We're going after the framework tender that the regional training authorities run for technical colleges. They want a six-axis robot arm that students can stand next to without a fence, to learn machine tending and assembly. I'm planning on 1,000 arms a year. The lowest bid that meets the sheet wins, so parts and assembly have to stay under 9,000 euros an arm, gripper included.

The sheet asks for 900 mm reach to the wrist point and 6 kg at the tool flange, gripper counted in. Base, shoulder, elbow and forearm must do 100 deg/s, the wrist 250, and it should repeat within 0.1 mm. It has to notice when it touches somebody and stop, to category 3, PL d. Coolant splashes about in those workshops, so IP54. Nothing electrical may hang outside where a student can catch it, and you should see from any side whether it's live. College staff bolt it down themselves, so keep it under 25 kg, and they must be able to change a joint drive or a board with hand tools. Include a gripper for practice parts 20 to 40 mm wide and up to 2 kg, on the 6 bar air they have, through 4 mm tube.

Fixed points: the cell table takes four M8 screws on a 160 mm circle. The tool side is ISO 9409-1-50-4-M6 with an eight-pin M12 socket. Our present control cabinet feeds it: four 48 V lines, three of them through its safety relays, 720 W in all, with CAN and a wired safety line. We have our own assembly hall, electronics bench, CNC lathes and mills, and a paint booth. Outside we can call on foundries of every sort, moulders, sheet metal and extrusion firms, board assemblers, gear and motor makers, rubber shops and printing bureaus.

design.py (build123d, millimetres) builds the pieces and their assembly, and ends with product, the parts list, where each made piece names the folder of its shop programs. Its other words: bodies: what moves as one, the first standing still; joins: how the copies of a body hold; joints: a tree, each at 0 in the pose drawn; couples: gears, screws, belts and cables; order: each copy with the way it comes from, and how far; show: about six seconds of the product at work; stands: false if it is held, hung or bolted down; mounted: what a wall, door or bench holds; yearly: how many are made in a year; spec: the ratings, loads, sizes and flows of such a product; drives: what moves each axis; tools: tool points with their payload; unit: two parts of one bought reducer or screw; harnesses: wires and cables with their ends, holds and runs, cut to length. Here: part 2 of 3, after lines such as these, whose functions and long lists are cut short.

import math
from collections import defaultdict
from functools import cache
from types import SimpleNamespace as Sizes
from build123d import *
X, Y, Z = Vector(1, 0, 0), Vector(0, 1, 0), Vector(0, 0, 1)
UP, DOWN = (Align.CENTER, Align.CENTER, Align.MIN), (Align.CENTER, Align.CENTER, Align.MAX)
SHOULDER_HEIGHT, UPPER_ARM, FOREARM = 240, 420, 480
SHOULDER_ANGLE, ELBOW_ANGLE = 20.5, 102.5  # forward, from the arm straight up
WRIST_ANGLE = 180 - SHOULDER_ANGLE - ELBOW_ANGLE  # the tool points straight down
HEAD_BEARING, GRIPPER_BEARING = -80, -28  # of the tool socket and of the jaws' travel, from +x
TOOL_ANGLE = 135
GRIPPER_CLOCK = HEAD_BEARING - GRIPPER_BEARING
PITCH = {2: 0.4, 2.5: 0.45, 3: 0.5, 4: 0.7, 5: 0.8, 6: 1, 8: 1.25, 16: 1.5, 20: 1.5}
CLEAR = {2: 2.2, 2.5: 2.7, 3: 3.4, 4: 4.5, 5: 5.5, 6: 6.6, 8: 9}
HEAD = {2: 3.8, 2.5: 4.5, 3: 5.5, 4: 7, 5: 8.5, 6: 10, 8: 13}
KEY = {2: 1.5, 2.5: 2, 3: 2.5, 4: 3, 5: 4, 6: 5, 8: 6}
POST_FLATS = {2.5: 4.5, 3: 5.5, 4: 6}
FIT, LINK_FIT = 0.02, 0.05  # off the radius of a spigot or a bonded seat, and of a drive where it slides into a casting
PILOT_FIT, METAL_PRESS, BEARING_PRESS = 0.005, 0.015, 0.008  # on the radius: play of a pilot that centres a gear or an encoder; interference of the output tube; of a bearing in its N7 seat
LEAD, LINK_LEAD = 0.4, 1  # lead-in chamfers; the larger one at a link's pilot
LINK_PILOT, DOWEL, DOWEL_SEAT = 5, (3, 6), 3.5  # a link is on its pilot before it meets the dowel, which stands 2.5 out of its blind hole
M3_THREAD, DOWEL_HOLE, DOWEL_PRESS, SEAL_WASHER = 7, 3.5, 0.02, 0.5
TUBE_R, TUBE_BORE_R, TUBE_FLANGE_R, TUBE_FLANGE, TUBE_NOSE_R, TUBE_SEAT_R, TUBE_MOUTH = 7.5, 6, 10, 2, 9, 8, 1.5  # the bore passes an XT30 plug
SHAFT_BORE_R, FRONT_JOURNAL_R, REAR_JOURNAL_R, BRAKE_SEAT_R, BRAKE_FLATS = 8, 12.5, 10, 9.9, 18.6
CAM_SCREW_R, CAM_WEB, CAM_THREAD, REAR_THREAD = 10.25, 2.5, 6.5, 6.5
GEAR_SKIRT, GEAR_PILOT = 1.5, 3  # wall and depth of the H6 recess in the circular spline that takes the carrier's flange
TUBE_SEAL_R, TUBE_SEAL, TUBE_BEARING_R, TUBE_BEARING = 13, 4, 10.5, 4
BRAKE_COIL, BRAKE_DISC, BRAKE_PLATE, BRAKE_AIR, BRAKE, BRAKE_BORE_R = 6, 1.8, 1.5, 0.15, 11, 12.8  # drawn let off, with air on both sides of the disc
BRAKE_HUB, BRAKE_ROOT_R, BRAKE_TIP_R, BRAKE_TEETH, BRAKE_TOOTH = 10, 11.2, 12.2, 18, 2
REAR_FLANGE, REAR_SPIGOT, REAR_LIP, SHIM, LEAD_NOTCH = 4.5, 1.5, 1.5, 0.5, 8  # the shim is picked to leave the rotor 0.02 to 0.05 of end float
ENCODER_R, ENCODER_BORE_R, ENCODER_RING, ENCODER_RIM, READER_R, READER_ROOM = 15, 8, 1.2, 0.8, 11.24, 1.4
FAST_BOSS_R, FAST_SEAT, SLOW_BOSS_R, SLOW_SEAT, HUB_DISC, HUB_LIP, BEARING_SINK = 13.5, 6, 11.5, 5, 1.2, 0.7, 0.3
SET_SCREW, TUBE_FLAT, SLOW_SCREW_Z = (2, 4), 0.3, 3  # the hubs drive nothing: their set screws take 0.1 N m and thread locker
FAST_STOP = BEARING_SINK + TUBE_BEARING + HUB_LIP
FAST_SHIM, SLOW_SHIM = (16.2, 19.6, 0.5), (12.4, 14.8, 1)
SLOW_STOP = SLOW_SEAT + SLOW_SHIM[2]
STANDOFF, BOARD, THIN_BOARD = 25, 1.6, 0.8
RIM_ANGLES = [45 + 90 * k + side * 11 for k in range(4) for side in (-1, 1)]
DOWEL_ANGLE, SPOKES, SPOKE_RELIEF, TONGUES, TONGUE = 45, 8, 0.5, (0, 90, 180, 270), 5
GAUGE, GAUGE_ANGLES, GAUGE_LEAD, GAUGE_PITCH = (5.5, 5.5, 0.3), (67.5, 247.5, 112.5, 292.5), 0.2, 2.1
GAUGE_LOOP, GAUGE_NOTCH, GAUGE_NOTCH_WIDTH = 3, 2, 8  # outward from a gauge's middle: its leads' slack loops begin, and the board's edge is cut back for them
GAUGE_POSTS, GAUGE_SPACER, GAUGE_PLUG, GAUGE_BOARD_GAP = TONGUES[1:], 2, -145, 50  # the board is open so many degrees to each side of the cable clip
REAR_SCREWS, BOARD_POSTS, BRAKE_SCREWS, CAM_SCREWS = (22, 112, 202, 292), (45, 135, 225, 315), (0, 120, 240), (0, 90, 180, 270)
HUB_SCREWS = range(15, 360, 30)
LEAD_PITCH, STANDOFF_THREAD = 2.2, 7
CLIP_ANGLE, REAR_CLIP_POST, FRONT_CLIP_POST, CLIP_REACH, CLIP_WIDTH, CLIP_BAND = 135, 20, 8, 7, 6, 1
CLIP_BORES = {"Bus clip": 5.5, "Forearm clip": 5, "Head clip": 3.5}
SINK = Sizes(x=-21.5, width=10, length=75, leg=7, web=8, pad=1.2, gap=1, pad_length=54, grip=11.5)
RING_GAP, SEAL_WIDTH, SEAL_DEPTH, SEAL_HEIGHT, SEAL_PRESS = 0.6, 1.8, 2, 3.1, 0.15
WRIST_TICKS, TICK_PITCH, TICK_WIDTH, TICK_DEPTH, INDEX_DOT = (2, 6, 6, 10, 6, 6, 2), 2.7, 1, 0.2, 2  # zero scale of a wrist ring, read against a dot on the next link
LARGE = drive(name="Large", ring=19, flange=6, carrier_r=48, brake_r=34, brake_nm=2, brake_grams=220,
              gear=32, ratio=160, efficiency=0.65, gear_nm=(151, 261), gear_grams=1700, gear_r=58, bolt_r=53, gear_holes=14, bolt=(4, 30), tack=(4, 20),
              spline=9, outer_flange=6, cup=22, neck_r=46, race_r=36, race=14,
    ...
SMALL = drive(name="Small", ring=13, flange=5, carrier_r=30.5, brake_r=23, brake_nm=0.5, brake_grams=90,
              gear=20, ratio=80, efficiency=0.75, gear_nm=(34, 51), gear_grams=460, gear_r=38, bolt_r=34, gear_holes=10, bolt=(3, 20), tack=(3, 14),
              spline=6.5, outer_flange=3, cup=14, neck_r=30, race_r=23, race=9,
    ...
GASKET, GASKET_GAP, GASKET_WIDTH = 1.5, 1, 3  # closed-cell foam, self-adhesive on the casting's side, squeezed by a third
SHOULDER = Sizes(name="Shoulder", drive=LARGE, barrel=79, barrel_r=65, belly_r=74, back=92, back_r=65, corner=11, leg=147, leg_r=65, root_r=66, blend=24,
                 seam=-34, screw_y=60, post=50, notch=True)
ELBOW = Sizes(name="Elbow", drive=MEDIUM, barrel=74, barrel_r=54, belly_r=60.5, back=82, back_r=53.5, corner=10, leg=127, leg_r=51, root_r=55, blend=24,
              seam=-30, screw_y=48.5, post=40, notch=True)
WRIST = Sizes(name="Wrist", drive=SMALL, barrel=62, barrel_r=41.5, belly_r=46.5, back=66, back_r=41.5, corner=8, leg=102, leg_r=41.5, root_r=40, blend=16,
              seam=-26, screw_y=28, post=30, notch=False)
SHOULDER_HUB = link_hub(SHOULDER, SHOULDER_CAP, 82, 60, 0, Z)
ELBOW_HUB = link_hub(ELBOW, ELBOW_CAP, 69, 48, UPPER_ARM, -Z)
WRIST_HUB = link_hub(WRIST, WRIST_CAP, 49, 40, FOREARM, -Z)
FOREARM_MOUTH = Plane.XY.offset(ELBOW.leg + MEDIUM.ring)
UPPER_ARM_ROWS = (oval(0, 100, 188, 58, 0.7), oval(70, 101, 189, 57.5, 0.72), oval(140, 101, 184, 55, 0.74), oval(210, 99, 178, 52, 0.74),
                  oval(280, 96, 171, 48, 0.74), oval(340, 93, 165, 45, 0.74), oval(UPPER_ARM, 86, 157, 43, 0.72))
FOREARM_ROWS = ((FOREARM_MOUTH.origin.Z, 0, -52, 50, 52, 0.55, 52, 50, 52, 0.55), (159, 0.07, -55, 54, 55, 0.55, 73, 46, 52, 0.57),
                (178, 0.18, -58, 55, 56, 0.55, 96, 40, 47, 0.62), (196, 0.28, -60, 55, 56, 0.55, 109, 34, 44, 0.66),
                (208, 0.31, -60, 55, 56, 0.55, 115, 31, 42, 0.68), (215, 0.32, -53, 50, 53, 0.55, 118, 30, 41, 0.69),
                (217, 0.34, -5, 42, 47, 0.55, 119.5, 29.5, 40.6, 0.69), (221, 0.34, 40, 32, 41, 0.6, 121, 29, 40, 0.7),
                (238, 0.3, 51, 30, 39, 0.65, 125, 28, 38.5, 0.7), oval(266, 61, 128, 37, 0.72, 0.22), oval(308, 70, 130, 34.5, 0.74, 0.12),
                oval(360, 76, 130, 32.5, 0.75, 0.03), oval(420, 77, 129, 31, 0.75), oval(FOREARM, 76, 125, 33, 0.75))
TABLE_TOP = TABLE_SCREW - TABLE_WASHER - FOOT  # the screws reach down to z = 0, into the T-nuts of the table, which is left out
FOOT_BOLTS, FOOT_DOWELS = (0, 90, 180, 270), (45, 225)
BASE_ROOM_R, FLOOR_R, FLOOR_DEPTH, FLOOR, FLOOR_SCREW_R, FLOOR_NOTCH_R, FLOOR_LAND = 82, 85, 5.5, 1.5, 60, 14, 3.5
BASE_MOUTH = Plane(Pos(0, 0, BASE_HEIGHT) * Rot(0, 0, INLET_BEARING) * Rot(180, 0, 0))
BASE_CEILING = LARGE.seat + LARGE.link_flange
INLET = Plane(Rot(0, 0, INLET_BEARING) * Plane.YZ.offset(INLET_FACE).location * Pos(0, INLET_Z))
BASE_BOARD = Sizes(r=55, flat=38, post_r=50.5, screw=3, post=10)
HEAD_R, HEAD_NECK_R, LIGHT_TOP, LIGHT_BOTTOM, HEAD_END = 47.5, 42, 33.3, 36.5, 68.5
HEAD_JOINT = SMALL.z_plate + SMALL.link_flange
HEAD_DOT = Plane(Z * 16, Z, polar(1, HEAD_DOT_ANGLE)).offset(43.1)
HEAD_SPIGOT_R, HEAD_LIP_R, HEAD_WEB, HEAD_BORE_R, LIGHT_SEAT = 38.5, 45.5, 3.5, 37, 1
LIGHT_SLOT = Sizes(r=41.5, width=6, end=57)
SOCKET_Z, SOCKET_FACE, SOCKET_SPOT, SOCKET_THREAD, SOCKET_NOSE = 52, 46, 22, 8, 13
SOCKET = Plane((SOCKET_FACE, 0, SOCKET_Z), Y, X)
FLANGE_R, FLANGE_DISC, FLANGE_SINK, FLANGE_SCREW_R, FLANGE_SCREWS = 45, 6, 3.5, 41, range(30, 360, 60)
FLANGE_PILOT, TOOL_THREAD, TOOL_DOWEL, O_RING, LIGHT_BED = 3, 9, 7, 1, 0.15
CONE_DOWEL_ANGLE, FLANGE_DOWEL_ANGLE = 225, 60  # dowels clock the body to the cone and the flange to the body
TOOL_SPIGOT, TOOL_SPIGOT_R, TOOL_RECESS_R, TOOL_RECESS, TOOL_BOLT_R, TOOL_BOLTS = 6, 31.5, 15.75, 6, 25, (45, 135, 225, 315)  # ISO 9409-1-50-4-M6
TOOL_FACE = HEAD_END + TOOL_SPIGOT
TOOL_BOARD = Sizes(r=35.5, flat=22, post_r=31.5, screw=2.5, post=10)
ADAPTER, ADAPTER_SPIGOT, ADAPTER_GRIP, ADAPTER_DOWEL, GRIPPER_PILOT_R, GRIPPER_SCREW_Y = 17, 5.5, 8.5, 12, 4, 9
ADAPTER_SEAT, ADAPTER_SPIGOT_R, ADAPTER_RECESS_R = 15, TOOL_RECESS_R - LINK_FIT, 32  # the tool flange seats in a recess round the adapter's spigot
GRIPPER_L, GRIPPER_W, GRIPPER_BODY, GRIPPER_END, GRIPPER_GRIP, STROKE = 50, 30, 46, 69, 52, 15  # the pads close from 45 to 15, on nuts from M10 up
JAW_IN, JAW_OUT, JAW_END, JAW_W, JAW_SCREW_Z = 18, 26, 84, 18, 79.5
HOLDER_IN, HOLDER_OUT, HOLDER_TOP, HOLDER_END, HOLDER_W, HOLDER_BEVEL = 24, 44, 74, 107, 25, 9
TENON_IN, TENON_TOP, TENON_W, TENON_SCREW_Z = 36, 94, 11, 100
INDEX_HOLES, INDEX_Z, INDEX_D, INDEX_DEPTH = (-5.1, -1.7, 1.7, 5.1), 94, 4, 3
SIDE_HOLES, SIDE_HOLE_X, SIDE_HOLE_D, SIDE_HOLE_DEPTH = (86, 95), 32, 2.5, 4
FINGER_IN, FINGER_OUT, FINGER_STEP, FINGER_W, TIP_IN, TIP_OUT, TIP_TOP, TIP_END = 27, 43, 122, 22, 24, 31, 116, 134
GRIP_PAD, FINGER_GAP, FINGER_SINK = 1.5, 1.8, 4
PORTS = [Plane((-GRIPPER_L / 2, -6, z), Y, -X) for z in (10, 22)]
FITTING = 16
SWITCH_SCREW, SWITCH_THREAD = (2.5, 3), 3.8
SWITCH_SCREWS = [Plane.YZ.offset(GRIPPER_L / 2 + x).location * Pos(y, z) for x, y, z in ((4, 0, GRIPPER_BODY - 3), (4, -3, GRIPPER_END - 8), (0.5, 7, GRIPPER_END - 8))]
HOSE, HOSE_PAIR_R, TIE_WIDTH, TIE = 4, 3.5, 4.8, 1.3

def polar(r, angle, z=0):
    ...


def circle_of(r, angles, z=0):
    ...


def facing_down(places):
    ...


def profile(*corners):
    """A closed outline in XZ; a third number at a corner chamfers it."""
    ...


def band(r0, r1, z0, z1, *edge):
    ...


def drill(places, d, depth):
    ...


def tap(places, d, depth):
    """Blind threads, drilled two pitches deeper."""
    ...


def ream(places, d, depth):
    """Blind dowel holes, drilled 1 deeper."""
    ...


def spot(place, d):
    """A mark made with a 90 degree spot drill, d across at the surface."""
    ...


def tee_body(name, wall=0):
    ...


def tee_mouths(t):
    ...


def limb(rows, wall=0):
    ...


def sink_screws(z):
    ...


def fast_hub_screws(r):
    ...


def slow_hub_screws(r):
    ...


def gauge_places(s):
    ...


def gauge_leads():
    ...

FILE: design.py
# ================================================================ bought parts of a drive
def gear_holes(s):
    return circle_of(s.bolt_r, s.bolt_angles + s.tack_angles, s.z_gear)


def make_circular_spline(s):
    teeth, low, top = s.pitch_r + 0.05, s.flange - GEAR_PILOT, s.flange + s.spline
    with BuildPart() as ring:
        revolve(profile((teeth, s.flange, 0.3), (s.pilot_r, s.flange), (s.pilot_r, low, LEAD), (s.gear_r - FIT, low), (s.gear_r - FIT, top, LEAD), (teeth, top, 0.3)), Axis.Z)
        drill(gear_holes(s), CLEAR[s.bolt[0]], s.z_gear)
    return ring.part


def make_output_bearing_outer(s):
    low, top, r, mid, roller = s.flange + s.spline, s.z_out - 0.8, s.race_r + 0.2, s.z_out - s.race / 2, s.race / 4
    with BuildPart() as ring:
        revolve(profile((r, s.z_out - s.race + 0.5), (s.pitch_r + 1, s.z_out - s.race + 0.5), (s.pitch_r + 1, low), (s.gear_r - 0.1, low), (s.gear_r - 0.1, s.z_gear, LEAD),
                        (s.neck_r, s.z_gear), (s.neck_r, top, 0.8), (r, top), (r, mid + roller), (r - roller, mid), (r, mid - roller)), Axis.Z)
        drill(gear_holes(s), CLEAR[s.bolt[0]], s.z_gear)
    return ring.part


def hub_thread(s):
    return s.screw[1] - s.plate + 2


def make_output_bearing_inner(s):
    low, r, mid, roller = s.z_out - s.race, s.race_r, s.z_out - s.race / 2, s.race / 4 - 0.1
    with BuildPart() as ring:
        revolve(profile((TUBE_SEAT_R, low), (r, low), (r, mid - roller), (r - roller, mid), (r, mid + roller), (r, s.z_out, LEAD), (TUBE_FLANGE_R, s.z_out, 0.3),
                        (TUBE_FLANGE_R, s.z_out - TUBE_FLANGE), (TUBE_SEAT_R, s.z_out - TUBE_FLANGE, LEAD)), Axis.Z)
        drill(circle_of(s.hub_screw_r, HUB_SCREWS, s.z_out), s.screw[0], hub_thread(s))
    return ring.part


def make_flexspline(s):
    r, top = s.pitch_r - 0.05, s.z_out - s.race
    with BuildPart() as cup:
        revolve(profile((r, s.flange + 0.5), (r, top, 1.5), (TUBE_SEAT_R + 0.5, top), (TUBE_SEAT_R + 0.5, top - 2), (0.64 * r, top - 2), (0.64 * r, top - 0.6),
                        (r - 0.6, top - 0.6, 1.2), (r - 0.6, s.flange + 0.5)), Axis.Z)
    return cup.part


def make_wave_generator(s):
    r, low, top, web = s.pitch_r - 0.7, s.flange + 0.5, s.flange + s.spline, s.z_web
    ball, track = 0.075 * s.pitch_r, 0.82 * s.pitch_r
    with BuildPart() as cam:
        revolve(profile((SHAFT_BORE_R, web), (SHAFT_BORE_R, web - CAM_WEB), (FRONT_JOURNAL_R + FIT, web - CAM_WEB), (FRONT_JOURNAL_R + FIT, low, 0.3), (r, low), (r, top, 0.3),
                        (track + 0.8 * ball, top), (track + 0.8 * ball, top - 2 * ball), (track - 0.8 * ball, top - 2 * ball), (track - 0.8 * ball, top),
                        (TUBE_SEAL_R + 1.5, top), (TUBE_SEAL_R + 1.5, s.z_seal + TUBE_SEAL), (TUBE_SEAL_R, s.z_seal + TUBE_SEAL, LEAD), (TUBE_SEAL_R, s.z_seal),
                        (TUBE_SEAL_R - 0.3, s.z_seal), (TUBE_SEAL_R - 0.3, web)), Axis.Z)
        with Locations((0, 0, top - 1.5 * ball)):
            with PolarLocations(track, 23, 5):
                Sphere(ball, rotation=(0, 90, 0))
        drill(circle_of(CAM_SCREW_R, CAM_SCREWS, web), CLEAR[2.5], CAM_WEB)
    return cam.part


def make_stator(s):
    with BuildPart() as stack:
        revolve(band(s.gap_r, s.stator_r, s.z_stack - s.stack, s.z_stack, 0.3), Axis.Z)
        with Locations((0, 0, s.z_stack)):
            with PolarLocations(s.gap_r, 18, 10):
                Box(2.4, 1.2, s.stack, align=DOWN, mode=Mode.SUBTRACT)
    return stack.part


def make_windings(s):
    back = s.z_stack - s.stack - s.winding
    with BuildPart() as windings:
        for z in (s.z_stack, back):
            revolve(band(s.gap_r + 1.3, s.stator_r - 1.6, z, z + s.winding, 0.8), Axis.Z)
        with Locations((0, 0, s.z_stack + s.winding), (0, 0, back)):
            with PolarLocations(s.coil_r, 18, 10):
                Box(12, 0.9, 1.5 * s.winding, mode=Mode.SUBTRACT)
        for y in (-LEAD_PITCH, 0, LEAD_PITCH):  # the phase leads, dressed out through the rear plate's notch
            with BuildSketch(Plane.XY.offset(back + 1)):
                with Locations((-s.coil_r, y)):
                    Circle(0.9)
            way = Vector(s.coil_r - s.lead_r, 0, s.z_back - back - 1)
            extrude(amount=way.length, dir=way.normalized())
    return windings.part


def make_magnet_rotor(s):
    with BuildPart() as rotor:
        revolve(band(s.rotor_r, s.gap_r - 0.6, s.z_stack - s.stack - 2, s.z_stack + 2, 0.3), Axis.Z)
        with Locations((0, 0, s.z_stack + 2)):
            with PolarLocations(s.gap_r - 0.6, 20, 9):
                Box(4, 0.5, s.stack + 4, align=DOWN, mode=Mode.SUBTRACT)
    return rotor.part


def make_bearing_outer(bore_r, r, width):
    inside, ball = r - 0.3 * (r - bore_r), width / 4
    with BuildPart() as ring:  # with its row of balls
        revolve(profile((inside, 0), (r, 0, 0.3), (r, width, 0.3), (inside, width), (inside, 3 * ball), (bore_r + 0.2 * (r - bore_r) + 0.05, 3 * ball, 0.6 * ball),
                        (bore_r + 0.2 * (r - bore_r) + 0.05, ball, 0.6 * ball), (inside, ball)), Axis.Z)
    return ring.part


def make_bearing_inner(bore_r, r, width):
    groove, ball = 0.1 * (r - bore_r), width / 4
    outside = bore_r + 3 * groove
    with BuildPart() as ring:
        revolve(profile((bore_r, 0, 0.3), (outside, 0), (outside, 1.6 * ball - groove), (outside - groove, 1.6 * ball), (outside - groove, 2.4 * ball),
                        (outside, 2.4 * ball + groove), (outside, width), (bore_r, width, 0.3)), Axis.Z)
    return ring.part


def make_shim(r):
    with BuildPart() as shim:
        revolve(band(r - 1.6, r - 0.1, 0, SHIM), Axis.Z)
    return shim.part


def make_tube_seal():
    r, lip = TUBE_SEAL_R + 0.1, TUBE_R - 0.05
    with BuildPart() as seal:
        revolve(profile((TUBE_R + 1, 0), (r, 0), (r, TUBE_SEAL), (r - 1.3, TUBE_SEAL), (r - 1.3, 1.2), (TUBE_R + 1.8, 1.2), (TUBE_R + 1.3, TUBE_SEAL - 0.4),
                        (TUBE_R + 0.5, TUBE_SEAL - 0.4), (lip, TUBE_SEAL - 1.1)), Axis.Z)
    return seal.part


def make_strain_gauge():
    """With its cover coat. Three soft leads loop slackly round the gauge board's edge, and are soldered in sight to pads on top."""
    low, top = GAUGE[2] / 2, GAUGE_SPACER + BOARD + GAUGE_LEAD / 2
    with BuildPart() as lead:
        with BuildLine(Plane.XZ):
            Line((0, low), (GAUGE_LOOP, low))
            TangentArc((GAUGE_LOOP, low), (GAUGE_LOOP, top), tangent=(1, 0))
            Line((GAUGE_LOOP, top), (0, top))
        with BuildSketch(Plane.YZ):
            with Locations((0, low)):
                Circle(GAUGE_LEAD / 2)
        sweep()
    with BuildPart() as gauge:
        Box(*GAUGE, align=UP)
        with Locations(*gauge_leads()):
            add(lead.part)
    return gauge.part


def make_brake_body(s):
    screws = circle_of(s.brake_screw_r, BRAKE_SCREWS, s.z_back)
    with BuildPart() as brake:
        revolve(band(BRAKE_BORE_R, s.brake_r, s.z_back - BRAKE_COIL, s.z_back, 0.3), Axis.Z)
        revolve(band(BRAKE_BORE_R, s.brake_r, s.z_brake, s.z_brake + BRAKE_PLATE), Axis.Z)
        with Locations(*screws):
            Cylinder(2.2, BRAKE, align=DOWN)
        drill(screws, CLEAR[2.5], BRAKE)
        with Locations((s.lead_r + 1.5, 0, s.z_back - 1)):  # the coil's leads leave here
            Box(s.lead_r - s.brake_r + 2.5, 5, 3, align=(Align.MAX, Align.CENTER, Align.MAX))
    return brake.part


def make_brake_armature(s):
    with BuildPart() as plate:
        revolve(band(BRAKE_BORE_R, s.brake_r - 1.5, s.z_brake + BRAKE_PLATE + BRAKE_DISC + 2 * BRAKE_AIR, s.z_back - BRAKE_COIL), Axis.Z)
        drill(circle_of(s.brake_screw_r, BRAKE_SCREWS, s.z_back), 4.5, BRAKE)
    return plate.part


def brake_spline(play=0):
    with BuildSketch() as spline:
        Circle(BRAKE_ROOT_R + play)
        with PolarLocations(BRAKE_ROOT_R, BRAKE_TEETH):
            Rectangle(2 * (BRAKE_TIP_R - BRAKE_ROOT_R + play), BRAKE_TOOTH + play / 2)
    return spline.sketch


def make_brake_hub():
    with BuildSketch() as bore:
        Circle(BRAKE_SEAT_R + PILOT_FIT)
        Rectangle(30, BRAKE_FLATS + FIT, mode=Mode.INTERSECT)
    with BuildPart() as hub:
        extrude(brake_spline() - bore.sketch, BRAKE_HUB, dir=Z)
    return hub.part


def make_brake_disc(s):
    low = s.z_brake + BRAKE_PLATE + BRAKE_AIR
    with BuildPart() as disc:  # a steel core, lined on both faces
        revolve(band(BRAKE_ROOT_R, s.brake_screw_r - 3, low, low + BRAKE_DISC), Axis.Z)
        extrude(Pos(0, 0, low) * brake_spline(0.1), BRAKE_DISC, dir=Z, mode=Mode.SUBTRACT)
    return disc.part


def make_encoder_ring():
    with BuildPart() as ring:
        revolve(band(ENCODER_BORE_R, ENCODER_R, -ENCODER_RING, 0, 0.2), Axis.Z)
    return ring.part


# ================================================================ flange head
def head_cone_profile():
    s = SMALL
    with BuildSketch(Plane.XZ) as half:
        with BuildLine():
            neck, rim = (HEAD_NECK_R, s.ring), (HEAD_R, LIGHT_TOP)
            ThreePointArc(neck, (HEAD_R - 1.9, 24), rim)
            Polyline(rim, (HEAD_SPIGOT_R - FIT, LIGHT_TOP), (HEAD_SPIGOT_R - FIT, HEAD_JOINT - LEAD), (HEAD_SPIGOT_R - LEAD, HEAD_JOINT), (s.window_r, HEAD_JOINT),
                     (s.window_r, s.z_plate), (s.plate_r, s.z_plate), (s.plate_r, s.z_plate - LINK_PILOT + LINK_LEAD), (s.mouth_r, s.z_out - 2), (s.mouth_r, s.ring), neck)
        make_face()
    return half.sketch


def make_head_cone():
    with BuildPart() as cone:
        revolve(head_cone_profile(), Axis.Z)
        drill(circle_of(SMALL.rim_screw_r, RIM_ANGLES, HEAD_JOINT), CLEAR[3], SMALL.link_flange)
        drill(circle_of(SMALL.rim_screw_r, [DOWEL_ANGLE], HEAD_JOINT), DOWEL[0] + FIT, SMALL.link_flange)
        ream(circle_of(SMALL.rim_screw_r, [CONE_DOWEL_ANGLE], HEAD_JOINT), DOWEL[0] - DOWEL_PRESS, DOWEL_SEAT)
        drill(circle_of(SMALL.rim_screw_r, [CONE_DOWEL_ANGLE], HEAD_JOINT), 2, SMALL.link_flange)
        spot(HEAD_DOT, INDEX_DOT)
    return cone.part


def head_body_profile():
    shelf, web, step = HEAD_JOINT - LIGHT_SEAT, HEAD_JOINT + HEAD_WEB, HEAD_END - FLANGE_DISC
    return profile((SMALL.window_r, HEAD_JOINT), (HEAD_SPIGOT_R, HEAD_JOINT), (HEAD_SPIGOT_R, shelf), (HEAD_LIP_R, shelf), (HEAD_LIP_R, LIGHT_BOTTOM, 0.3),
                   (HEAD_R, LIGHT_BOTTOM), (HEAD_R, HEAD_END, 1.2), (FLANGE_R, HEAD_END, 0.3), (FLANGE_R, step), (HEAD_BORE_R, step, 1.4 * O_RING), (HEAD_BORE_R, web), (SMALL.window_r, web))


def light_slot():
    with BuildSketch() as slot:  # way for the lamps' wires
        with Locations((4 - LIGHT_SLOT.r, 0)):
            SlotCenterToCenter(8, LIGHT_SLOT.width)
    return slot.sketch


def make_head_body():
    web = HEAD_JOINT + HEAD_WEB
    with BuildPart() as body:
        revolve(head_body_profile(), Axis.Z)
        drill(circle_of(SMALL.rim_screw_r, RIM_ANGLES, web), CLEAR[3], HEAD_WEB)
        drill(circle_of(TOOL_BOARD.post_r, (90, 270), web), TOOL_BOARD.screw, HEAD_WEB)
        tap(circle_of(FLANGE_SCREW_R, FLANGE_SCREWS, HEAD_END - FLANGE_DISC), 3, M3_THREAD)
        drill(circle_of(SMALL.rim_screw_r, [CONE_DOWEL_ANGLE], web), DOWEL[0] + FIT, HEAD_WEB)
        ream(circle_of(FLANGE_SCREW_R, [FLANGE_DOWEL_ANGLE], HEAD_END - FLANGE_DISC), DOWEL[0] - DOWEL_PRESS, DOWEL_SEAT)
        extrude(Pos(0, 0, LIGHT_BOTTOM) * light_slot(), LIGHT_SLOT.end - LIGHT_BOTTOM, dir=Z, mode=Mode.SUBTRACT)
        drill(facing_down([SOCKET.location]), SOCKET_SPOT, 3)
        drill([SOCKET.location], 16, 12)
    return body.part


def make_light_ring():
    with BuildPart() as ring:
        revolve(profile((HEAD_LIP_R - 1.4, LIGHT_TOP + LIGHT_BED), (HEAD_R, LIGHT_TOP + LIGHT_BED), (HEAD_R + 0.05, LIGHT_BOTTOM), (HEAD_LIP_R - 0.2, LIGHT_BOTTOM),
                        (HEAD_LIP_R - 0.25, LIGHT_BOTTOM + 0.6), (HEAD_LIP_R - 1.3, LIGHT_BOTTOM + 0.6)), Axis.Z)
    return ring.part


def make_light_board():
    with BuildPart() as board:
        revolve(band(HEAD_SPIGOT_R + 0.2, HEAD_LIP_R - 0.4, 0, THIN_BOARD), Axis.Z)
    return board.part


def make_round_board(b):
    with BuildPart() as board:
        with BuildSketch():
            Circle(b.r)
            Rectangle(2 * b.flat, 3 * b.r, mode=Mode.INTERSECT)
        extrude(amount=BOARD)
        drill(circle_of(b.post_r, (90, 270), BOARD), b.screw + 0.2, BOARD)
    return board.part


def tool_flange_profile():
    back, pilot = HEAD_END - FLANGE_DISC, HEAD_BORE_R - FIT
    return profile((0, back - FLANGE_PILOT), (pilot, back - FLANGE_PILOT, LEAD), (pilot, back), (FLANGE_R - 0.15, back, LEAD), (FLANGE_R - 0.15, HEAD_END),
                   (TOOL_SPIGOT_R - 0.01, HEAD_END), (TOOL_SPIGOT_R - 0.01, TOOL_FACE, LEAD),
                   (TOOL_RECESS_R, TOOL_FACE, LEAD), (TOOL_RECESS_R, TOOL_FACE - TOOL_RECESS), (0, TOOL_FACE - TOOL_RECESS))


def make_tool_flange():
    with BuildPart() as flange:  # ISO 9409-1-50-4-M6
        revolve(tool_flange_profile(), Axis.Z)
        tap(circle_of(TOOL_BOLT_R, TOOL_BOLTS, TOOL_FACE), 6, TOOL_THREAD)
        ream(circle_of(TOOL_BOLT_R, [0], TOOL_FACE), 6, TOOL_DOWEL)
        drill(circle_of(FLANGE_SCREW_R, [FLANGE_DOWEL_ANGLE], HEAD_END), DOWEL[0] + FIT, FLANGE_DISC)
        drill(circle_of(FLANGE_SCREW_R, FLANGE_SCREWS, HEAD_END), CLEAR[3], FLANGE_DISC)
        drill(circle_of(FLANGE_SCREW_R, FLANGE_SCREWS, HEAD_END), 6, FLANGE_SINK)
    return flange.part


# ================================================================ gripper
def adapter_profile(stock=0):
    """The turned disc; stock is left on its spigot, which is milled to size with the recess and the dowel's hole."""
    r, end = ADAPTER_SPIGOT_R + stock, -ADAPTER_SEAT - ADAPTER_SPIGOT
    return profile((0, end), (r, end, LEAD + stock), (r, -ADAPTER), (HEAD_R, -ADAPTER, 0.5), (HEAD_R, 0, 0.5), (0, 0))


def make_adapter():
    with BuildPart() as adapter:
        revolve(adapter_profile(), Axis.Z)
        revolve(band(ADAPTER_SPIGOT_R, ADAPTER_RECESS_R, -ADAPTER, -ADAPTER_SEAT), Axis.Z, mode=Mode.SUBTRACT)
        drill(circle_of(TOOL_BOLT_R, TOOL_BOLTS), CLEAR[6], ADAPTER)
        drill(circle_of(TOOL_BOLT_R, TOOL_BOLTS), 11, ADAPTER_SEAT - ADAPTER_GRIP)
        ream(facing_down(circle_of(TOOL_BOLT_R, [0], -ADAPTER_SEAT)), 6 - DOWEL_PRESS, ADAPTER_DOWEL)
        drill(circle_of(GRIPPER_SCREW_Y, (GRIPPER_CLOCK + 90, GRIPPER_CLOCK - 90)), 4, ADAPTER_SEAT + ADAPTER_SPIGOT)
        drill([Pos()], 2 * GRIPPER_PILOT_R + 0.05, 3)
    return adapter.part


def make_gripper_body():
    with BuildPart() as body:
        Box(GRIPPER_L, GRIPPER_W, GRIPPER_BODY, align=UP)
        chamfer(body.edges().filter_by(Axis.Z), 1)
        Cylinder(GRIPPER_PILOT_R, 2.5, align=DOWN)
        drill(circle_of(GRIPPER_SCREW_Y, (90, 270), GRIPPER_BODY), CLEAR[4], GRIPPER_BODY)
        drill([p.location for p in PORTS], 5, 6)
    return body.part


def jaw_slide(play=0):
    with BuildSketch(Plane.YZ) as tee:
        with Locations((0, GRIPPER_END - 7)):
            Rectangle(10 + play, 6 + play)
            Rectangle(6 + play, 8, align=(Align.CENTER, Align.MIN))
    return tee.sketch


def make_gripper_guide():
    with BuildPart() as guide:
        with Locations((0, 0, GRIPPER_BODY)):
            Box(GRIPPER_L + 1, GRIPPER_W, GRIPPER_END - GRIPPER_BODY, align=UP)
        chamfer(guide.edges().filter_by(Axis.Z), 0.6)
        extrude(jaw_slide(0.1), GRIPPER_L / 2 - 1, both=True, mode=Mode.SUBTRACT)
        drill(circle_of(GRIPPER_SCREW_Y, (90, 270), GRIPPER_END), CLEAR[4], GRIPPER_END)
        drill(circle_of(GRIPPER_SCREW_Y, (90, 270), GRIPPER_END), 7.5, GRIPPER_END - GRIPPER_GRIP)
        with BuildSketch(Plane.YZ.offset(GRIPPER_L / 2)):  # holder and flag of the position switch
            with Locations((0, GRIPPER_BODY - 2.5)):
                Rectangle(16, 9)
            with Locations((-3, GRIPPER_END - 7)):
                RectangleRounded(8, 13, 2)
        extrude(amount=4)
        drill(SWITCH_SCREWS, SWITCH_SCREW[0], SWITCH_THREAD)
        drill([Plane.XZ.offset(-GRIPPER_W / 2 + 2).location * Pos(x, GRIPPER_BODY + 4) for x in (-21, 21)], 3, 2)
    return guide.part


def across_jaw(x, z):
    return [Plane.YZ.offset(x).location * Pos(0, z)]


def make_gripper_jaw():
    with BuildPart() as jaw:
        extrude(Pos(STROKE, 0, 0) * jaw_slide(), GRIPPER_L / 2 - 1 - STROKE, dir=X)
        with Locations((JAW_IN, 0, GRIPPER_END + 0.3)):
            Box(JAW_OUT - JAW_IN, JAW_W, JAW_END - GRIPPER_END - 0.3, align=(Align.MIN, Align.CENTER, Align.MIN))
        drill(across_jaw(JAW_OUT, JAW_SCREW_Z), CLEAR[4], JAW_OUT - JAW_IN)
        drill(across_jaw(JAW_IN + 4, JAW_SCREW_Z), 7.5, 4)
    return jaw.part


def holder_profile():
    return profile((JAW_OUT, HOLDER_TOP), (HOLDER_OUT, HOLDER_TOP, HOLDER_BEVEL), (HOLDER_OUT, HOLDER_END, 2), (JAW_OUT, HOLDER_END))


def holder_side(side):
    return Plane((SIDE_HOLE_X, side * HOLDER_W / 2, HOLDER_TOP), Z, Y * side)


def side_holes(side):
    return [holder_side(side).location * Pos(z - HOLDER_TOP, 0) for z in SIDE_HOLES]


def make_finger_holder():
    with BuildPart() as holder:
        extrude(holder_profile(), HOLDER_W / 2, both=True)
        with Locations(*(Pos(JAW_OUT, side * (HOLDER_W + JAW_W + 0.1) / 4, HOLDER_TOP) for side in (1, -1))):  # cheeks beside the jaw
            Box(JAW_OUT - HOLDER_IN, (HOLDER_W - JAW_W - 0.1) / 2, HOLDER_END - HOLDER_TOP, align=(Align.MAX, Align.CENTER, Align.MIN))
        with BuildSketch(Plane.YZ.offset(TENON_IN)):
            with Locations((0, TENON_TOP - 3)):
                RectangleRounded(TENON_W + 0.1, 30, 2.6, align=(Align.CENTER, Align.MIN))
        extrude(amount=HOLDER_OUT - TENON_IN, mode=Mode.SUBTRACT)
        drill(across_jaw(HOLDER_OUT, JAW_SCREW_Z), 4, HOLDER_OUT)
        drill(across_jaw(TENON_IN, TENON_SCREW_Z), 3, TENON_IN)
        drill([Plane.YZ.offset(JAW_OUT + INDEX_DEPTH).location * Pos(y, INDEX_Z) for y in INDEX_HOLES], INDEX_D, INDEX_DEPTH)
        drill(side_holes(1) + side_holes(-1), SIDE_HOLE_D, SIDE_HOLE_DEPTH)
    return holder.part


def finger_profile():
    return profile((TENON_IN, TENON_TOP), (FINGER_OUT, TENON_TOP), (FINGER_OUT, FINGER_STEP, 0.5), (TIP_OUT, FINGER_STEP), (TIP_OUT, TIP_END), (TIP_IN, TIP_END),
                   (TIP_IN, TIP_TOP), (FINGER_IN, TIP_TOP), (FINGER_IN, HOLDER_END), (TENON_IN, HOLDER_END))


def make_finger():
    with BuildPart() as finger:
        extrude(finger_profile(), FINGER_W / 2, both=True)
        with BuildSketch(Plane.YZ.offset(TENON_IN)):
            with Locations(*((side * (TENON_W / 2 + 10), HOLDER_END) for side in (1, -1))):
                RectangleRounded(20, 30, 1.6, align=(Align.CENTER, Align.MAX))
        extrude(amount=FINGER_OUT - TENON_IN, mode=Mode.SUBTRACT)
        drill(across_jaw(FINGER_OUT, TENON_SCREW_Z - FINGER_GAP), CLEAR[3], FINGER_OUT)
        drill(across_jaw(FINGER_OUT, TENON_SCREW_Z - FINGER_GAP), 6, FINGER_SINK)
    return finger.part


def make_grip_pad():
    with BuildPart() as pad:
        with BuildSketch():
            RectangleRounded(FINGER_W, TIP_END - TIP_TOP, 1)
        extrude(amount=GRIP_PAD)
    return pad.part


# ================================================================ standard parts
def make_screw(d, length):
    with BuildPart() as screw:
        revolve(profile((0, -length), (d / 2, -length, 0.12 * d), (d / 2, 0), (HEAD[d] / 2, 0), (HEAD[d] / 2, d, 0.1 * d), (0, d)), Axis.Z)
        with BuildSketch(Plane.XY.offset(d)):
            RegularPolygon(KEY[d] / 2, 6, major_radius=False)
        extrude(amount=-0.55 * d, mode=Mode.SUBTRACT)
    return screw.part


def make_set_screw(d, length):
    with BuildPart() as screw:
        revolve(profile((0, -length), (d / 2, -length, 0.12 * d), (d / 2, 0), (0, 0)), Axis.Z)
        with BuildSketch():
            RegularPolygon(d / 4, 6, major_radius=False)
        extrude(amount=-length / 2, mode=Mode.SUBTRACT)
    return screw.part


def make_clip(bore):
    """A P-clip with its screw on the z axis; the wires run along y."""
    r = bore / 2 + CLIP_BAND
    with BuildPart() as clip:
        with BuildSketch(Plane.XZ):
            with Locations((CLIP_REACH, 0)):
                Rectangle(CLIP_REACH + CLIP_WIDTH / 2, 2 * CLIP_BAND, align=(Align.MAX, Align.MIN))
            with Locations((CLIP_REACH, r)):
                Circle(r)
                Circle(bore / 2, mode=Mode.SUBTRACT)
        extrude(amount=CLIP_WIDTH / 2, both=True)
        fillet(clip.edges().filter_by(Axis.Z).group_by(Axis.X)[0], 0.45 * CLIP_WIDTH)
        drill([Pos(0, 0, 2 * CLIP_BAND)], CLEAR[2.5], 2 * CLIP_BAND)
    return clip.part


def make_standoff(d, length, stud):
    with BuildPart() as standoff:
        with BuildSketch():
            RegularPolygon(POST_FLATS[d] / 2, 6, major_radius=False)
        extrude(amount=length)
        Cylinder(d / 2, stud, align=DOWN)
        drill([Pos(0, 0, length)], d, STANDOFF_THREAD)
    return standoff.part


def make_sleeve(bore, d, length):
    with BuildPart() as sleeve:
        revolve(band(bore / 2, d / 2, 0, length), Axis.Z)
    return sleeve.part


def make_o_ring(bore_r, cord):
    with BuildPart() as ring:
        Torus(bore_r + cord / 2, cord / 2)
    return ring.part


def make_pin(d, length):
    with BuildPart() as pin:
        Cylinder(d / 2, length, align=UP)
        chamfer(pin.edges().filter_by(GeomType.CIRCLE), 0.1 * d)
    return pin.part


def make_socket(thread, nut, nose, length, pins):
    """A panel socket with a screw-in thread, a hexagon, and contacts in its nose."""
    with BuildPart() as socket:
        with BuildSketch():
            RegularPolygon(nut / 2, 6, major_radius=False)
        extrude(amount=4)
        revolve(profile((0, 0), (0.57 * nut, 0), (0.57 * nut, 4, 1.2), (0, 4)), Axis.Z, mode=Mode.INTERSECT)
        revolve(profile((0, -SOCKET_THREAD), (thread / 2, -SOCKET_THREAD, 1), (thread / 2, 0), (nose / 2, 0.5), (nose / 2, length, 0.6), (nose / 2 - 1.5, length),
                        (nose / 2 - 1.5, 5), (nose / 2 - 3.3, 5), (nose / 2 - 3.3, length - 1), (0, length - 1)), Axis.Z)
        drill(circle_of(nose / 5, [360 * k / pins for k in range(pins)], length), 1, 6)
    return socket.part


def make_socket_cap():
    with BuildPart() as cap:
        revolve(profile((0, 0), (4.5, 0), (4.5, -6), (6, -6, 0.5), (6, 0), (8.5, 0), (8.5, 7, 1), (0, 7)), Axis.Z)
        drill(circle_of(9, range(10, 360, 20), 7), 1.8, 7)
        with Locations((0, 0, 7)):
            Box(1.6, 12, 2, align=DOWN, mode=Mode.SUBTRACT)
    return cap.part


def make_fitting():
    with BuildPart() as fitting:
        with BuildSketch():
            RegularPolygon(4, 6, major_radius=False)
        extrude(amount=4)
        revolve(profile((0, -4), (2.5, -4, LEAD), (2.5, 0), (3.9, 0), (3.9, FITTING - 3), (3, FITTING - 3), (3, FITTING - 1.5), (4.2, FITTING - 1.5), (4.2, FITTING), (0, FITTING)), Axis.Z)
        drill([Pos(0, 0, FITTING)], HOSE + 0.1, 12)
        drill([Pos(0, 0, FITTING)], 2.2, FITTING + 4)
    return fitting.part


def make_tie(tie):
    """A cable tie drawn tight round its link and over the two air tubes."""
    def loop(z, out):
        skin = section(tie.frame.location.inverse() * tie.skin(), Plane.XY.offset(z)).wire()
        hose, middle = Vector(*tie.hose, z), skin.bounding_box().center()
        round_from_hose = lambda p: (math.atan2((p - middle).Y, (p - middle).X) - math.atan2((hose - middle).Y, (hose - middle).X)) % math.tau
        lying = []
        for k in range(48):
            point, normal = skin @ (k / 48), (skin % (k / 48)).cross(Z)
            normal *= math.copysign(1, normal.dot(point - middle))
            if (point - hose).dot(normal) > HOSE_PAIR_R:
                lying.append((point + normal * out, normal))
        lying.sort(key=lambda pair: round_from_hose(pair[0]))
        (first, n0), (last, n1) = lying[0], lying[-1]
        over = [hose + n.normalized() * (HOSE_PAIR_R + out) for n in (n1, n0 + n1, n0)]
        return Face(Wire([Edge.make_spline([p for p, _ in lying]), Edge.make_line(last, over[0]), Edge.make_three_point_arc(*over), Edge.make_line(over[2], first)])), lying

    with BuildPart() as strap:
        for out, mode in ((0.15 + TIE, Mode.ADD), (0.15, Mode.SUBTRACT)):
            loft([loop(z, out)[0] for z in (-TIE_WIDTH / 2, TIE_WIDTH / 2)], ruled=True, mode=mode)
        point, normal = loop(0, TIE)[1][tie.head]
        with Locations(Plane(point, Z, normal)):
            Box(TIE_WIDTH + 2, 7, 4, align=UP)
    return strap.part


# ================================================================ where everything lies
def heading(angle):
    return Vector(0, -math.sin(math.radians(angle)), math.cos(math.radians(angle)))


AT_BASE = Pos(0, 0, TABLE_TOP)
AT_INLET = AT_BASE * INLET.location
AT_SHOULDER = Plane.XY.offset(TABLE_TOP + SHOULDER_HEIGHT)

AT_UPPER_ARM = Plane(AT_SHOULDER.origin, X, heading(SHOULDER_ANGLE))
AT_FOREARM = Plane(AT_UPPER_ARM.offset(UPPER_ARM).origin, X, heading(SHOULDER_ANGLE + ELBOW_ANGLE))
AT_ELBOW = Plane(AT_FOREARM.origin, X, -AT_FOREARM.z_dir)
AT_WRIST = Plane(AT_FOREARM.offset(FOREARM).origin, X, Z)


def point(place, *xyz):
    return [round(v, 3) for v in (place * Pos(*xyz)).position]


def way(place, *xyz):
    return [round(v, 6) for v in (place * Pos(*xyz)).position - place.position]


def axis(name, tee, at, mouth, link, link_mouth, inboard, limit, drawn, speed):
    """inboard: the drive's output is fast to the link before it, and its housing swings."""
    fixed = at.location * tee_mouths(tee)[mouth].location
    return Sizes(name=name, drive=tee.drive, housing=tee.name.lower(), link=link, fixed=fixed, turned=link_mouth * Pos(0, 0, -tee.drive.ring), inboard=inboard,
                 board=fixed * Pos(0, 0, tee.drive.z_board) * Rot(180, 0, 0), range=[-limit - drawn, limit - drawn], speed=speed)


J1 = axis("J1", SHOULDER, AT_SHOULDER, 1, "base", AT_BASE * BASE_MOUTH.location, True, 170, 0, 120)
J2 = axis("J2", SHOULDER, AT_SHOULDER, 0, "upper arm", AT_UPPER_ARM.location * SHOULDER_HUB.mouth.location, False, 130, SHOULDER_ANGLE, 120)
J3 = axis("J3", ELBOW, AT_ELBOW, 0, "upper arm", AT_UPPER_ARM.location * ELBOW_HUB.mouth.location, True, 154, ELBOW_ANGLE, 140)
J4 = axis("J4", ELBOW, AT_ELBOW, 1, "forearm", AT_FOREARM.location * FOREARM_MOUTH.location, False, 170, 0, 140)
J5 = axis("J5", WRIST, AT_WRIST, 0, "forearm", AT_FOREARM.location * WRIST_HUB.mouth.location, True, 170, WRIST_ANGLE, 280)
J6 = axis("J6", WRIST, AT_WRIST, 1, "head", Plane(AT_WRIST.origin, polar(1, HEAD_BEARING), -Z).offset(WRIST.leg + SMALL.ring).location, False, 170, TOOL_ANGLE, 280)
AXES = (J1, J2, J3, J4, J5, J6)
FAR_ENDS = (J3, J5)  # a link's wires are threaded through these last, and plugged under the open cover
AT_HEAD = J6.turned
AT_ADAPTER = AT_HEAD * Pos(0, 0, TOOL_FACE + ADAPTER_SEAT)
AT_GRIPPER = AT_ADAPTER * Rot(0, 0, GRIPPER_CLOCK)
AT_CEILING = AT_BASE * BASE_MOUTH.offset(BASE_CEILING).location
AT_BASE_BOARD = AT_CEILING * Pos(0, 0, BASE_BOARD.post)
AT_TOOL_BOARD = AT_HEAD * Pos(0, 0, HEAD_JOINT + HEAD_WEB + TOOL_BOARD.post)
AT_LIGHT_BOARD = AT_HEAD * Pos(0, 0, HEAD_JOINT - LIGHT_SEAT) * Rot(180, 0, 0)


def strap(name, body, at, skin, z, hose, head):
    return Sizes(name=name, body=body, frame=Plane.XY.offset(z), place=at.offset(z).location, skin=skin, hose=hose, head=head)


TIES = [strap("Lower shoulder tie", "shoulder", AT_SHOULDER, lambda: tee_body("Shoulder"), -121, (34.5, 59.7), 3),
        strap("Upper shoulder tie", "shoulder", AT_SHOULDER, lambda: tee_body("Shoulder"), -101, (34.5, 59.8), 3),
        strap("Lower arm tie", "upper arm", AT_UPPER_ARM, lambda: limb(UPPER_ARM_ROWS), 176, (160.6, 55.2), 3),
        strap("Upper arm tie", "upper arm", AT_UPPER_ARM, lambda: limb(UPPER_ARM_ROWS), 332, (146.7, 47.4), 3),
        strap("Inner elbow tie", "elbow", AT_ELBOW, lambda: tee_body("Elbow"), -82, (-21, -52), 3),
        strap("Outer elbow tie", "elbow", AT_ELBOW, lambda: tee_body("Elbow"), -104, (-24.3, -49.8), 1),
        strap("Inner forearm tie", "forearm", AT_FOREARM, lambda: limb(FOREARM_ROWS), 314, (99.3, 36.9), 2),
        strap("Outer forearm tie", "forearm", AT_FOREARM, lambda: limb(FOREARM_ROWS), 388, (106.6, 35.1), 1),
        strap("Upper wrist tie", "wrist", AT_WRIST, lambda: tee_body("Wrist"), -67, (21.7, -39.1), 0),
        strap("Lower wrist tie", "wrist", AT_WRIST, lambda: tee_body("Wrist"), -87, (14.7, -42.5), 0)]

# ================================================================ pieces, their copies, and the order in which they go together
WHITE, WHITE_PLASTIC, FOAM = "#eef0f1 paint", "#eef0f1 plastic", ("foam", "light grey rubber")
ALLOY, HARD_ALLOY = "aluminium 6061-T6", "aluminium 7075-T6"
CASTING = "aluminium A356"  # heat-treated to T6 before machining
pieces, places, bodies, joins = {}, defaultdict(list), defaultdict(list, base=[]), []


def made(name, material, finish, **more):
    pieces[name] = {"folder": name.lower().replace(" ", "_"), "material": material, "finish": finish, **more}
    return name


def bought(name, sold_as, material=None, finish=None, grams=None, **more):
    pieces[name] = {"bought": sold_as, **{k: v for k, v in dict(material=material, finish=finish, grams=grams).items() if v}, **more}
    return name


def thread(place, d, length, male=False):
    return {"male": male, "d": d, "pitch": PITCH.get(d, 1), "from": point(place, 0, 0, 0), "to": point(place, 0, 0, -length)}


def screw(d, length):
    return bought(f"Screw M{d}x{length}", f"ISO4762 M{d}x{length}", finish="blackened steel")


def dowel():
    return bought("Dowel {}x{}".format(*DOWEL), "ISO2338 {}x{}".format(*DOWEL))


def standoff(d, length, stud):
    return bought(f"Standoff M{d}x{length}", f"hexagon standoff M{d} x {length}, male-female, stud {stud}", "steel", "zinc steel", round(0.021 * d * d * length, 1),
                  threads=[thread(Pos(), d, stud, True), thread(Pos(0, 0, length), d, STANDOFF_THREAD)])


class Bench:
    """A list of assembly steps. Each put places copies of one piece on a body, and returns the first copy's name."""

    def __init__(self):
        self.steps = []

    def put(self, piece, body, frame, side=1, at=(Pos(),), join=None, travel=120, together=False):
        """The copies come from the +z (side 1) or -z (side -1) of frame; together: in one step with the piece before."""
        names = []
        for place in at:
            places[piece].append(frame * place)
            names.append(f"{piece}-{len(places[piece])}")
        bodies[body] += names
        joins.extend([name, *join] for name in names if join)
        if together:
            self.steps[-1]["put"] += names
        else:
            self.steps.append({"put": names, **({"from": way(frame, 0, 0, side), "travel": travel} if self.steps else {})})
        return names[0]

    def screws(self, size, body, frame, side, at, locked_in=None):
        return self.put(screw(*size), body, frame, side, at if side > 0 else facing_down(at), locked_in and (locked_in, "glue"), travel=size[1] + 70)

    def sealed_screws(self, size, body, frame, side, at):
        d = size[0]
        washer = bought(f"Sealing washer M{d}", f"nylon sealing washer {d + 0.1} x {HEAD[d]} x {SEAL_WASHER}", "PA6", "white plastic", 0.01)
        self.put(washer, body, frame, side, at if side > 0 else facing_down(at))
        self.screws(size, body, frame, side, [p * Pos(0, 0, side * SEAL_WASHER) for p in at])

    def bring(self, name, bench, frame, side=1, travel=160):
        first = not self.steps
        self.steps += [{"group": name, "steps": bench.steps}, {"put": ["@" + name], **({} if first else {"from": way(frame, 0, 0, side), "travel": travel})}]


def build_drive(j):
    s, b, at, out = j.drive, Bench(), j.fixed, j.turned
    size, case, link, rotor = s.name, j.housing, j.link, f"{j.name} rotor"
    gear = f"strain wave reducer, hollow short-cup unit {s.gear} with crossed roller bearing, {s.ratio} to 1, {s.gear_nm[0]} N m mean, {s.gear_nm[1]} peak"
    motor = f"frameless torque motor {2 * s.stator_r:g} x {s.stack}, bore {2 * s.rotor_r:g}, {s.motor_nm} N m, 48 V, {s.motor_amps} A, {s.rpm} rpm, with thermistor"
    brake = f"slim spring-applied brake {s.brake_nm} N m, 48 V, {2 * s.brake_r} x {BRAKE}, with splined steel hub"

    def bearing(bench, seat, code, r, bore_r, z, side, width=s.bearing_width, outer=case, inner=rotor):
        sold_as, grams = f"sealed ball bearing {code}, {2 * bore_r:g} x {2 * r:g} x {width}, clearance C3", 0.016 * (r * r - bore_r ** 2) * width
        bench.put(bought(f"Bearing {code} outer ring", sold_as, "bearing steel", "ground steel", round(0.7 * grams, 1)), outer, at, side, [Pos(0, 0, z)], (seat, "press"))
        bench.put(bought(f"Bearing {code} inner ring", sold_as, "bearing steel", "ground steel", round(0.3 * grams, 1)), inner, at, side, [Pos(0, 0, z)], together=True)

    def encoder(name, body, seat, set_screws, shim, shim_z, side):
        hub = Bench()
        copy = hub.put(made(f"{name} encoder hub", ALLOY, "aluminium"), body, seat)
        if body == rotor:
            bearing(hub, copy, "6702", TUBE_BEARING_R, TUBE_R, s.z_fast + BEARING_SINK, -1, TUBE_BEARING, rotor, link)
        ring = f"axial nonius encoder ring {2 * ENCODER_R} x {2 * ENCODER_BORE_R} x {ENCODER_RING} for iC-MU, 32 and 31 pole pairs, 19 bits absolute"
        hub.put(bought(f"{name} encoder ring", ring, "bonded ferrite", "dark grey", 2.2), body, seat, -1, join=(copy, "glue"))
        picked = bought(f"{name} encoder shim", "shim ring {} x {} x {}, in steps of 0.05".format(*shim), "stainless steel", "bright steel", 0.4)
        hub.put(picked, body, seat, side, [Pos(0, 0, shim_z)])
        b.bring(f"{j.name} {name.lower()} encoder", hub, at, -1)
        for place in set_screws:
            b.put(bought("Set screw", "ISO4026 M{}x{}".format(*SET_SCREW), finish="blackened steel"), body, seat * place, travel=50)
        return copy

    j.carrier = b.put(made(f"{size} stator carrier", ALLOY, "aluminium"), case, at)
    bearing(b, j.carrier, *s.front_bearing, FRONT_JOURNAL_R, s.z_wall, -1)
    j.stator = b.put(bought(f"{size} stator", motor, "laminated silicon steel", "steel", s.motor_grams[0]), case, at, -1, join=(j.carrier, "glue"))
    j.windings = b.put(bought(f"{size} windings", motor, "copper, potted", "copper", s.motor_grams[1]), case, at, together=True)
    spindle = Bench()
    shaft = spindle.put(made(f"{size} rotor shaft", HARD_ALLOY, "aluminium"), rotor, at)
    j.magnets = spindle.put(bought(f"{size} magnet rotor", motor, "steel ring with neodymium magnets", "nickel", s.motor_grams[2]), rotor, at, -1, join=(shaft, "glue"))
    b.bring(f"{j.name} shaft", spindle, at, -1)
    back = Bench()
    rear = back.put(made(f"{size} rear plate", ALLOY, "aluminium"), case, at)
    outside = 2 * s.rear_bearing[1]
    back.put(bought(f"Shim {outside:g}", f"shim ring {outside - 3.2:g} x {outside - 0.2:g} x {SHIM}, in steps of 0.025", "steel", "bright steel", 0.5), case, at, 1, [Pos(0, 0, s.z_back + REAR_LIP)])
    bearing(back, rear, *s.rear_bearing, REAR_JOURNAL_R, s.z_rear_bearing, 1)
    b.bring(f"{j.name} rear plate", back, at, -1)
    b.screws((2.5, 10), case, at, -1, circle_of(s.rear_screw_r, REAR_SCREWS, s.z_back))

    j.cam = b.put(bought(f"{size} wave generator", gear, "bearing steel", "bright steel", round(0.15 * s.gear_grams)), rotor, at)
    b.screws((2.5, 8), rotor, at, 1, circle_of(CAM_SCREW_R, CAM_SCREWS, s.z_web), locked_in=shaft)
    seal = f"rotary shaft seal {2 * TUBE_R:g} x {2 * TUBE_SEAL_R} x {TUBE_SEAL}, FKM, springless"
    b.put(bought("Tube seal", seal, "rubber FKM", "brown rubber", 2), rotor, at, 1, [Pos(0, 0, s.z_seal)], (j.cam, "press"))
    j.spline = b.put(bought(f"{size} circular spline", gear, "ductile iron", "grey steel", round(0.23 * s.gear_grams)), case, at)
    j.cup = b.put(bought(f"{size} flexspline", gear, "alloy steel", "bright steel", round(0.05 * s.gear_grams)), link, out, together=True)
    b.put(bought(f"{size} output bearing outer ring", gear, "bearing steel", "ground steel", round(0.34 * s.gear_grams)), case, at, together=True)
    race = b.put(bought(f"{size} output bearing inner ring", gear, "bearing steel", "ground steel", round(0.23 * s.gear_grams),
                        threads=[thread(p, s.screw[0], hub_thread(s)) for p in circle_of(s.hub_screw_r, HUB_SCREWS, s.z_out)]), link, out, together=True)
    b.screws(s.tack, case, at, 1, circle_of(s.bolt_r, s.tack_angles, s.z_gear))

    j.brake = b.put(bought(f"{size} brake body", brake, "mild steel S235", "zinc steel", round(0.82 * s.brake_grams)), case, at, -1)
    b.put(bought(f"{size} brake armature", brake, "mild steel S235", "grey steel", round(0.13 * s.brake_grams)), case, at, together=True)
    b.put(bought(f"{size} brake disc", brake, "steel core with friction linings", "black linings", round(0.08 * s.brake_grams)), rotor, at, together=True)
    b.put(bought(f"{size} brake hub", brake, "hardened steel", "bright steel", 10), rotor, at, 1, [Pos(0, 0, s.z_brake_hub)], together=True)
    b.screws((2.5, 16), case, at, -1, circle_of(s.brake_screw_r, BRAKE_SCREWS, s.z_brake), locked_in=rear)

    encoder("Motor", rotor, at * Pos(0, 0, s.z_fast), fast_hub_screws(BRAKE_FLATS / 2 + SET_SCREW[1]), FAST_SHIM, FAST_STOP, 1)
    j.tube = b.put(made(f"{size} output tube", ALLOY, "aluminium"), link, at, join=(race, "press"), travel=160)
    if s is LARGE:
        foot = j.board * Pos(0, 0, -STANDOFF)
        sink = b.put(made("Heat sink", ALLOY, "aluminium"), case, foot)
        b.screws((2.5, 16), case, foot, 1, sink_screws(SINK.grip))
        pad = f"thermal gap pad {SINK.pad_length} x {SINK.width} x {SINK.pad}, insulating, self-adhesive"
        b.put(bought("Thermal pad", pad, "silicone", "grey rubber", 2), case, foot, 1, [Pos(SINK.x, 0, STANDOFF - SINK.gap)], (sink, "glue"))
    b.put(standoff(2.5, STANDOFF, 4), case, at, -1, facing_down(circle_of(s.post_r, BOARD_POSTS, s.z_back)))
    j.driver = b.put(made(f"{size} drive board", "FR4", "green"), case, j.board)
    b.screws((2.5, 6), case, j.board, 1, circle_of(s.post_r, [a for a in BOARD_POSTS if a != CLIP_ANGLE], BOARD))
    seat = at * Pos(0, 0, s.z_slow) * Rot(180, 0, 0)
    hub = encoder("Output", link, seat, slow_hub_screws(TUBE_R - TUBE_FLAT + SET_SCREW[1]), SLOW_SHIM, SLOW_SEAT, -1)
    j.bush = b.put(made("Cable bush", "TPE", "black rubber"), link, seat, 1, [Pos(0, 0, SLOW_STOP + HUB_LIP)], (hub, "press"))
    if j not in FAR_ENDS:
        fit_rear_clip(b, j, j.bush)
    return b


def fit_clip(b, j, body, foot, post, stud):
    """A P-clip on a standoff, as a hold of the joint's wires."""
    name, at = "Head clip" if j is J6 else "Forearm clip" if j in (J4, J5) else "Bus clip", foot * Pos(0, 0, post)
    b.put(standoff(2.5, post, stud), body, foot)
    clip = b.put(bought(name, f"miniature nylon P-clip {CLIP_BORES[name]} mm, {CLIP_WIDTH} wide, M2.5", "PA6", "black plastic", 0.3), body, at)
    b.screws((2.5, 8), body, at, 1, [Pos(0, 0, 2 * CLIP_BAND)])
    return Sizes(copy=clip, eye=at * Pos(CLIP_REACH, 0, CLIP_BORES[name] / 2 + CLIP_BAND))


def fit_rear_clip(b, j, plugged_after):
    j.plugged_after = plugged_after
    j.rear_clip = fit_clip(b, j, j.housing, j.board * Pos(polar(j.drive.post_r, CLIP_ANGLE, BOARD)), REAR_CLIP_POST, 6)


def fit_sensor(b, j):
    """The gauges are bonded by a template on the plate's bore and dowel, and wired and calibrated on the loose plate. The clip stands on the side to which the wires leave."""
    s, out, link, size = j.drive, j.turned, j.link, j.drive.name
    j.face, sensor = out * Pos(0, 0, s.z_plate) * Rot(0, 0, 180 * (j in (J1, J6))), Bench()
    plate = sensor.put(made(f"{size} sensor plate", HARD_ALLOY, "aluminium"), link, out * Pos(0, 0, s.z_out))
    sensor.put(dowel(), link, out, 1, circle_of(s.rim_screw_r, [DOWEL_ANGLE], s.z_plate - DOWEL_SEAT), (plate, "press"))
    gauge = bought("Strain gauge", "foil strain gauge, shear half bridge 2 x 1000 ohm, matched to aluminium, with three soft enamelled leads", "polyimide", "#b8742a plastic", 0.03, flexible=True)
    sensor.put(gauge, link, j.face, 1, gauge_places(s), (plate, "glue"))
    gauges = sensor.steps[-1]["put"]
    sensor.put(bought("Gauge spacer", f"aluminium spacer {CLEAR[2.5]} x {TONGUE} x {GAUGE_SPACER}", "aluminium", "aluminium", 0.08), link, j.face, 1, circle_of(s.tongue_r, GAUGE_POSTS))
    j.sensor = sensor.put(made(f"{size} gauge board", "FR4", "green"), link, j.face * Pos(0, 0, GAUGE_SPACER))
    joins.extend([copy, j.sensor, "solder"] for copy in gauges)
    sensor.screws((2.5, 8), link, j.face, 1, circle_of(s.tongue_r, GAUGE_POSTS, GAUGE_SPACER + BOARD))
    b.bring(f"{j.name} torque sensor", sensor, out)
    b.screws(s.screw, link, out, 1, circle_of(s.hub_screw_r, HUB_SCREWS, s.z_plate))


def fit_front_clip(b, j):
    j.front_clip = fit_clip(b, j, j.link, j.face * Pos(j.drive.tongue_r, 0) * Rot(0, 0, -90), FRONT_CLIP_POST, 5)


def build_tee(t, at, *drives):
    """A housing with the drive of its leg, then that of its barrel."""
    b, s, body = Bench(), t.drive, t.name.lower()
    t.housing = b.put(made(f"{t.name} housing", CASTING, WHITE, inside="aluminium"), body, at.location)
    for j, ring in drives:
        b.bring(f"{j.name} drive", build_drive(j), j.fixed)
        b.screws(s.bolt, body, j.fixed, 1, circle_of(s.bolt_r, s.bolt_angles, s.z_gear))
        fit_sensor(b, j)
        scale_forward = Plane(j.fixed.position, -at.y_dir, Plane(j.fixed).z_dir).location
        ring = b.put(made(ring, ALLOY, "polished aluminium"), body, scale_forward, join=(j.spline, "glue"))
        seal = f"axial lip seal NBR {2 * s.gear_r} x {2 * (s.gear_r + SEAL_WIDTH):g} x {SEAL_HEIGHT}"
        b.put(bought(f"{s.name} lip seal", seal, "rubber NBR", "grey rubber", 1.2), body, j.fixed, 1, [Pos(0, 0, s.ring - RING_GAP - SEAL_DEPTH)], (ring, "press"))
    return b


def screw_link(b, j):
    s = j.drive
    b.screws(s.screw, j.link, j.turned, 1, circle_of(s.rim_screw_r, RIM_ANGLES, s.z_plate + s.link_flange))
    fit_front_clip(b, j)
    if j in FAR_ENDS:
        fit_rear_clip(b, j, j.front_clip.copy)


def fit_round_board(b, name, size, body, at, stud):
    b.put(standoff(size.screw, size.post, stud), body, at, 1, circle_of(size.post_r, (90, 270), -size.post))
    b.put(made(name, "FR4", "green"), body, at)
    b.screws((size.screw, 6), body, at, 1, circle_of(size.post_r, (90, 270), BOARD))


def build_foot():
    """The base goes on the upturned shoulder, and is closed from below."""
    b = build_tee(SHOULDER, AT_SHOULDER, (J1, "Shoulder ring"), (J2, "Shoulder ring"))
    base = b.put(made("Base", CASTING, WHITE, inside="aluminium"), "base", AT_BASE, -1)
    screw_link(b, J1)
    b.put(bought("Supply socket", "M23 panel socket, 9 pins, four of them for 48 V 28 A, M20 x 1.5", "brass", "nickel", 60, threads=[thread(Pos(), 20, SOCKET_THREAD, True)]), "base", AT_INLET)
    b.put(bought("Earth screw", "ISO4762 M3x6", finish="zinc steel"), "base", AT_CEILING, 1, [Pos(BASE_BOARD.post_r, 0, 0.8)])
    fit_round_board(b, "Base board", BASE_BOARD, "base", AT_BASE_BOARD, 6)
    b.put(made("Floor gasket", *FOAM), "base", AT_BASE * Pos(0, 0, FLOOR_DEPTH + GASKET_GAP - GASKET), -1, join=(base, "glue"))
    b.put(made("Floor plate", "aluminium 5052-H32", "aluminium"), "base", AT_BASE * Pos(0, 0, FLOOR_DEPTH - FLOOR), -1)
    b.sealed_screws((3, 8), "base", AT_BASE, -1, circle_of(FLOOR_SCREW_R, FOOT_BOLTS, FLOOR_DEPTH - FLOOR))
    return b
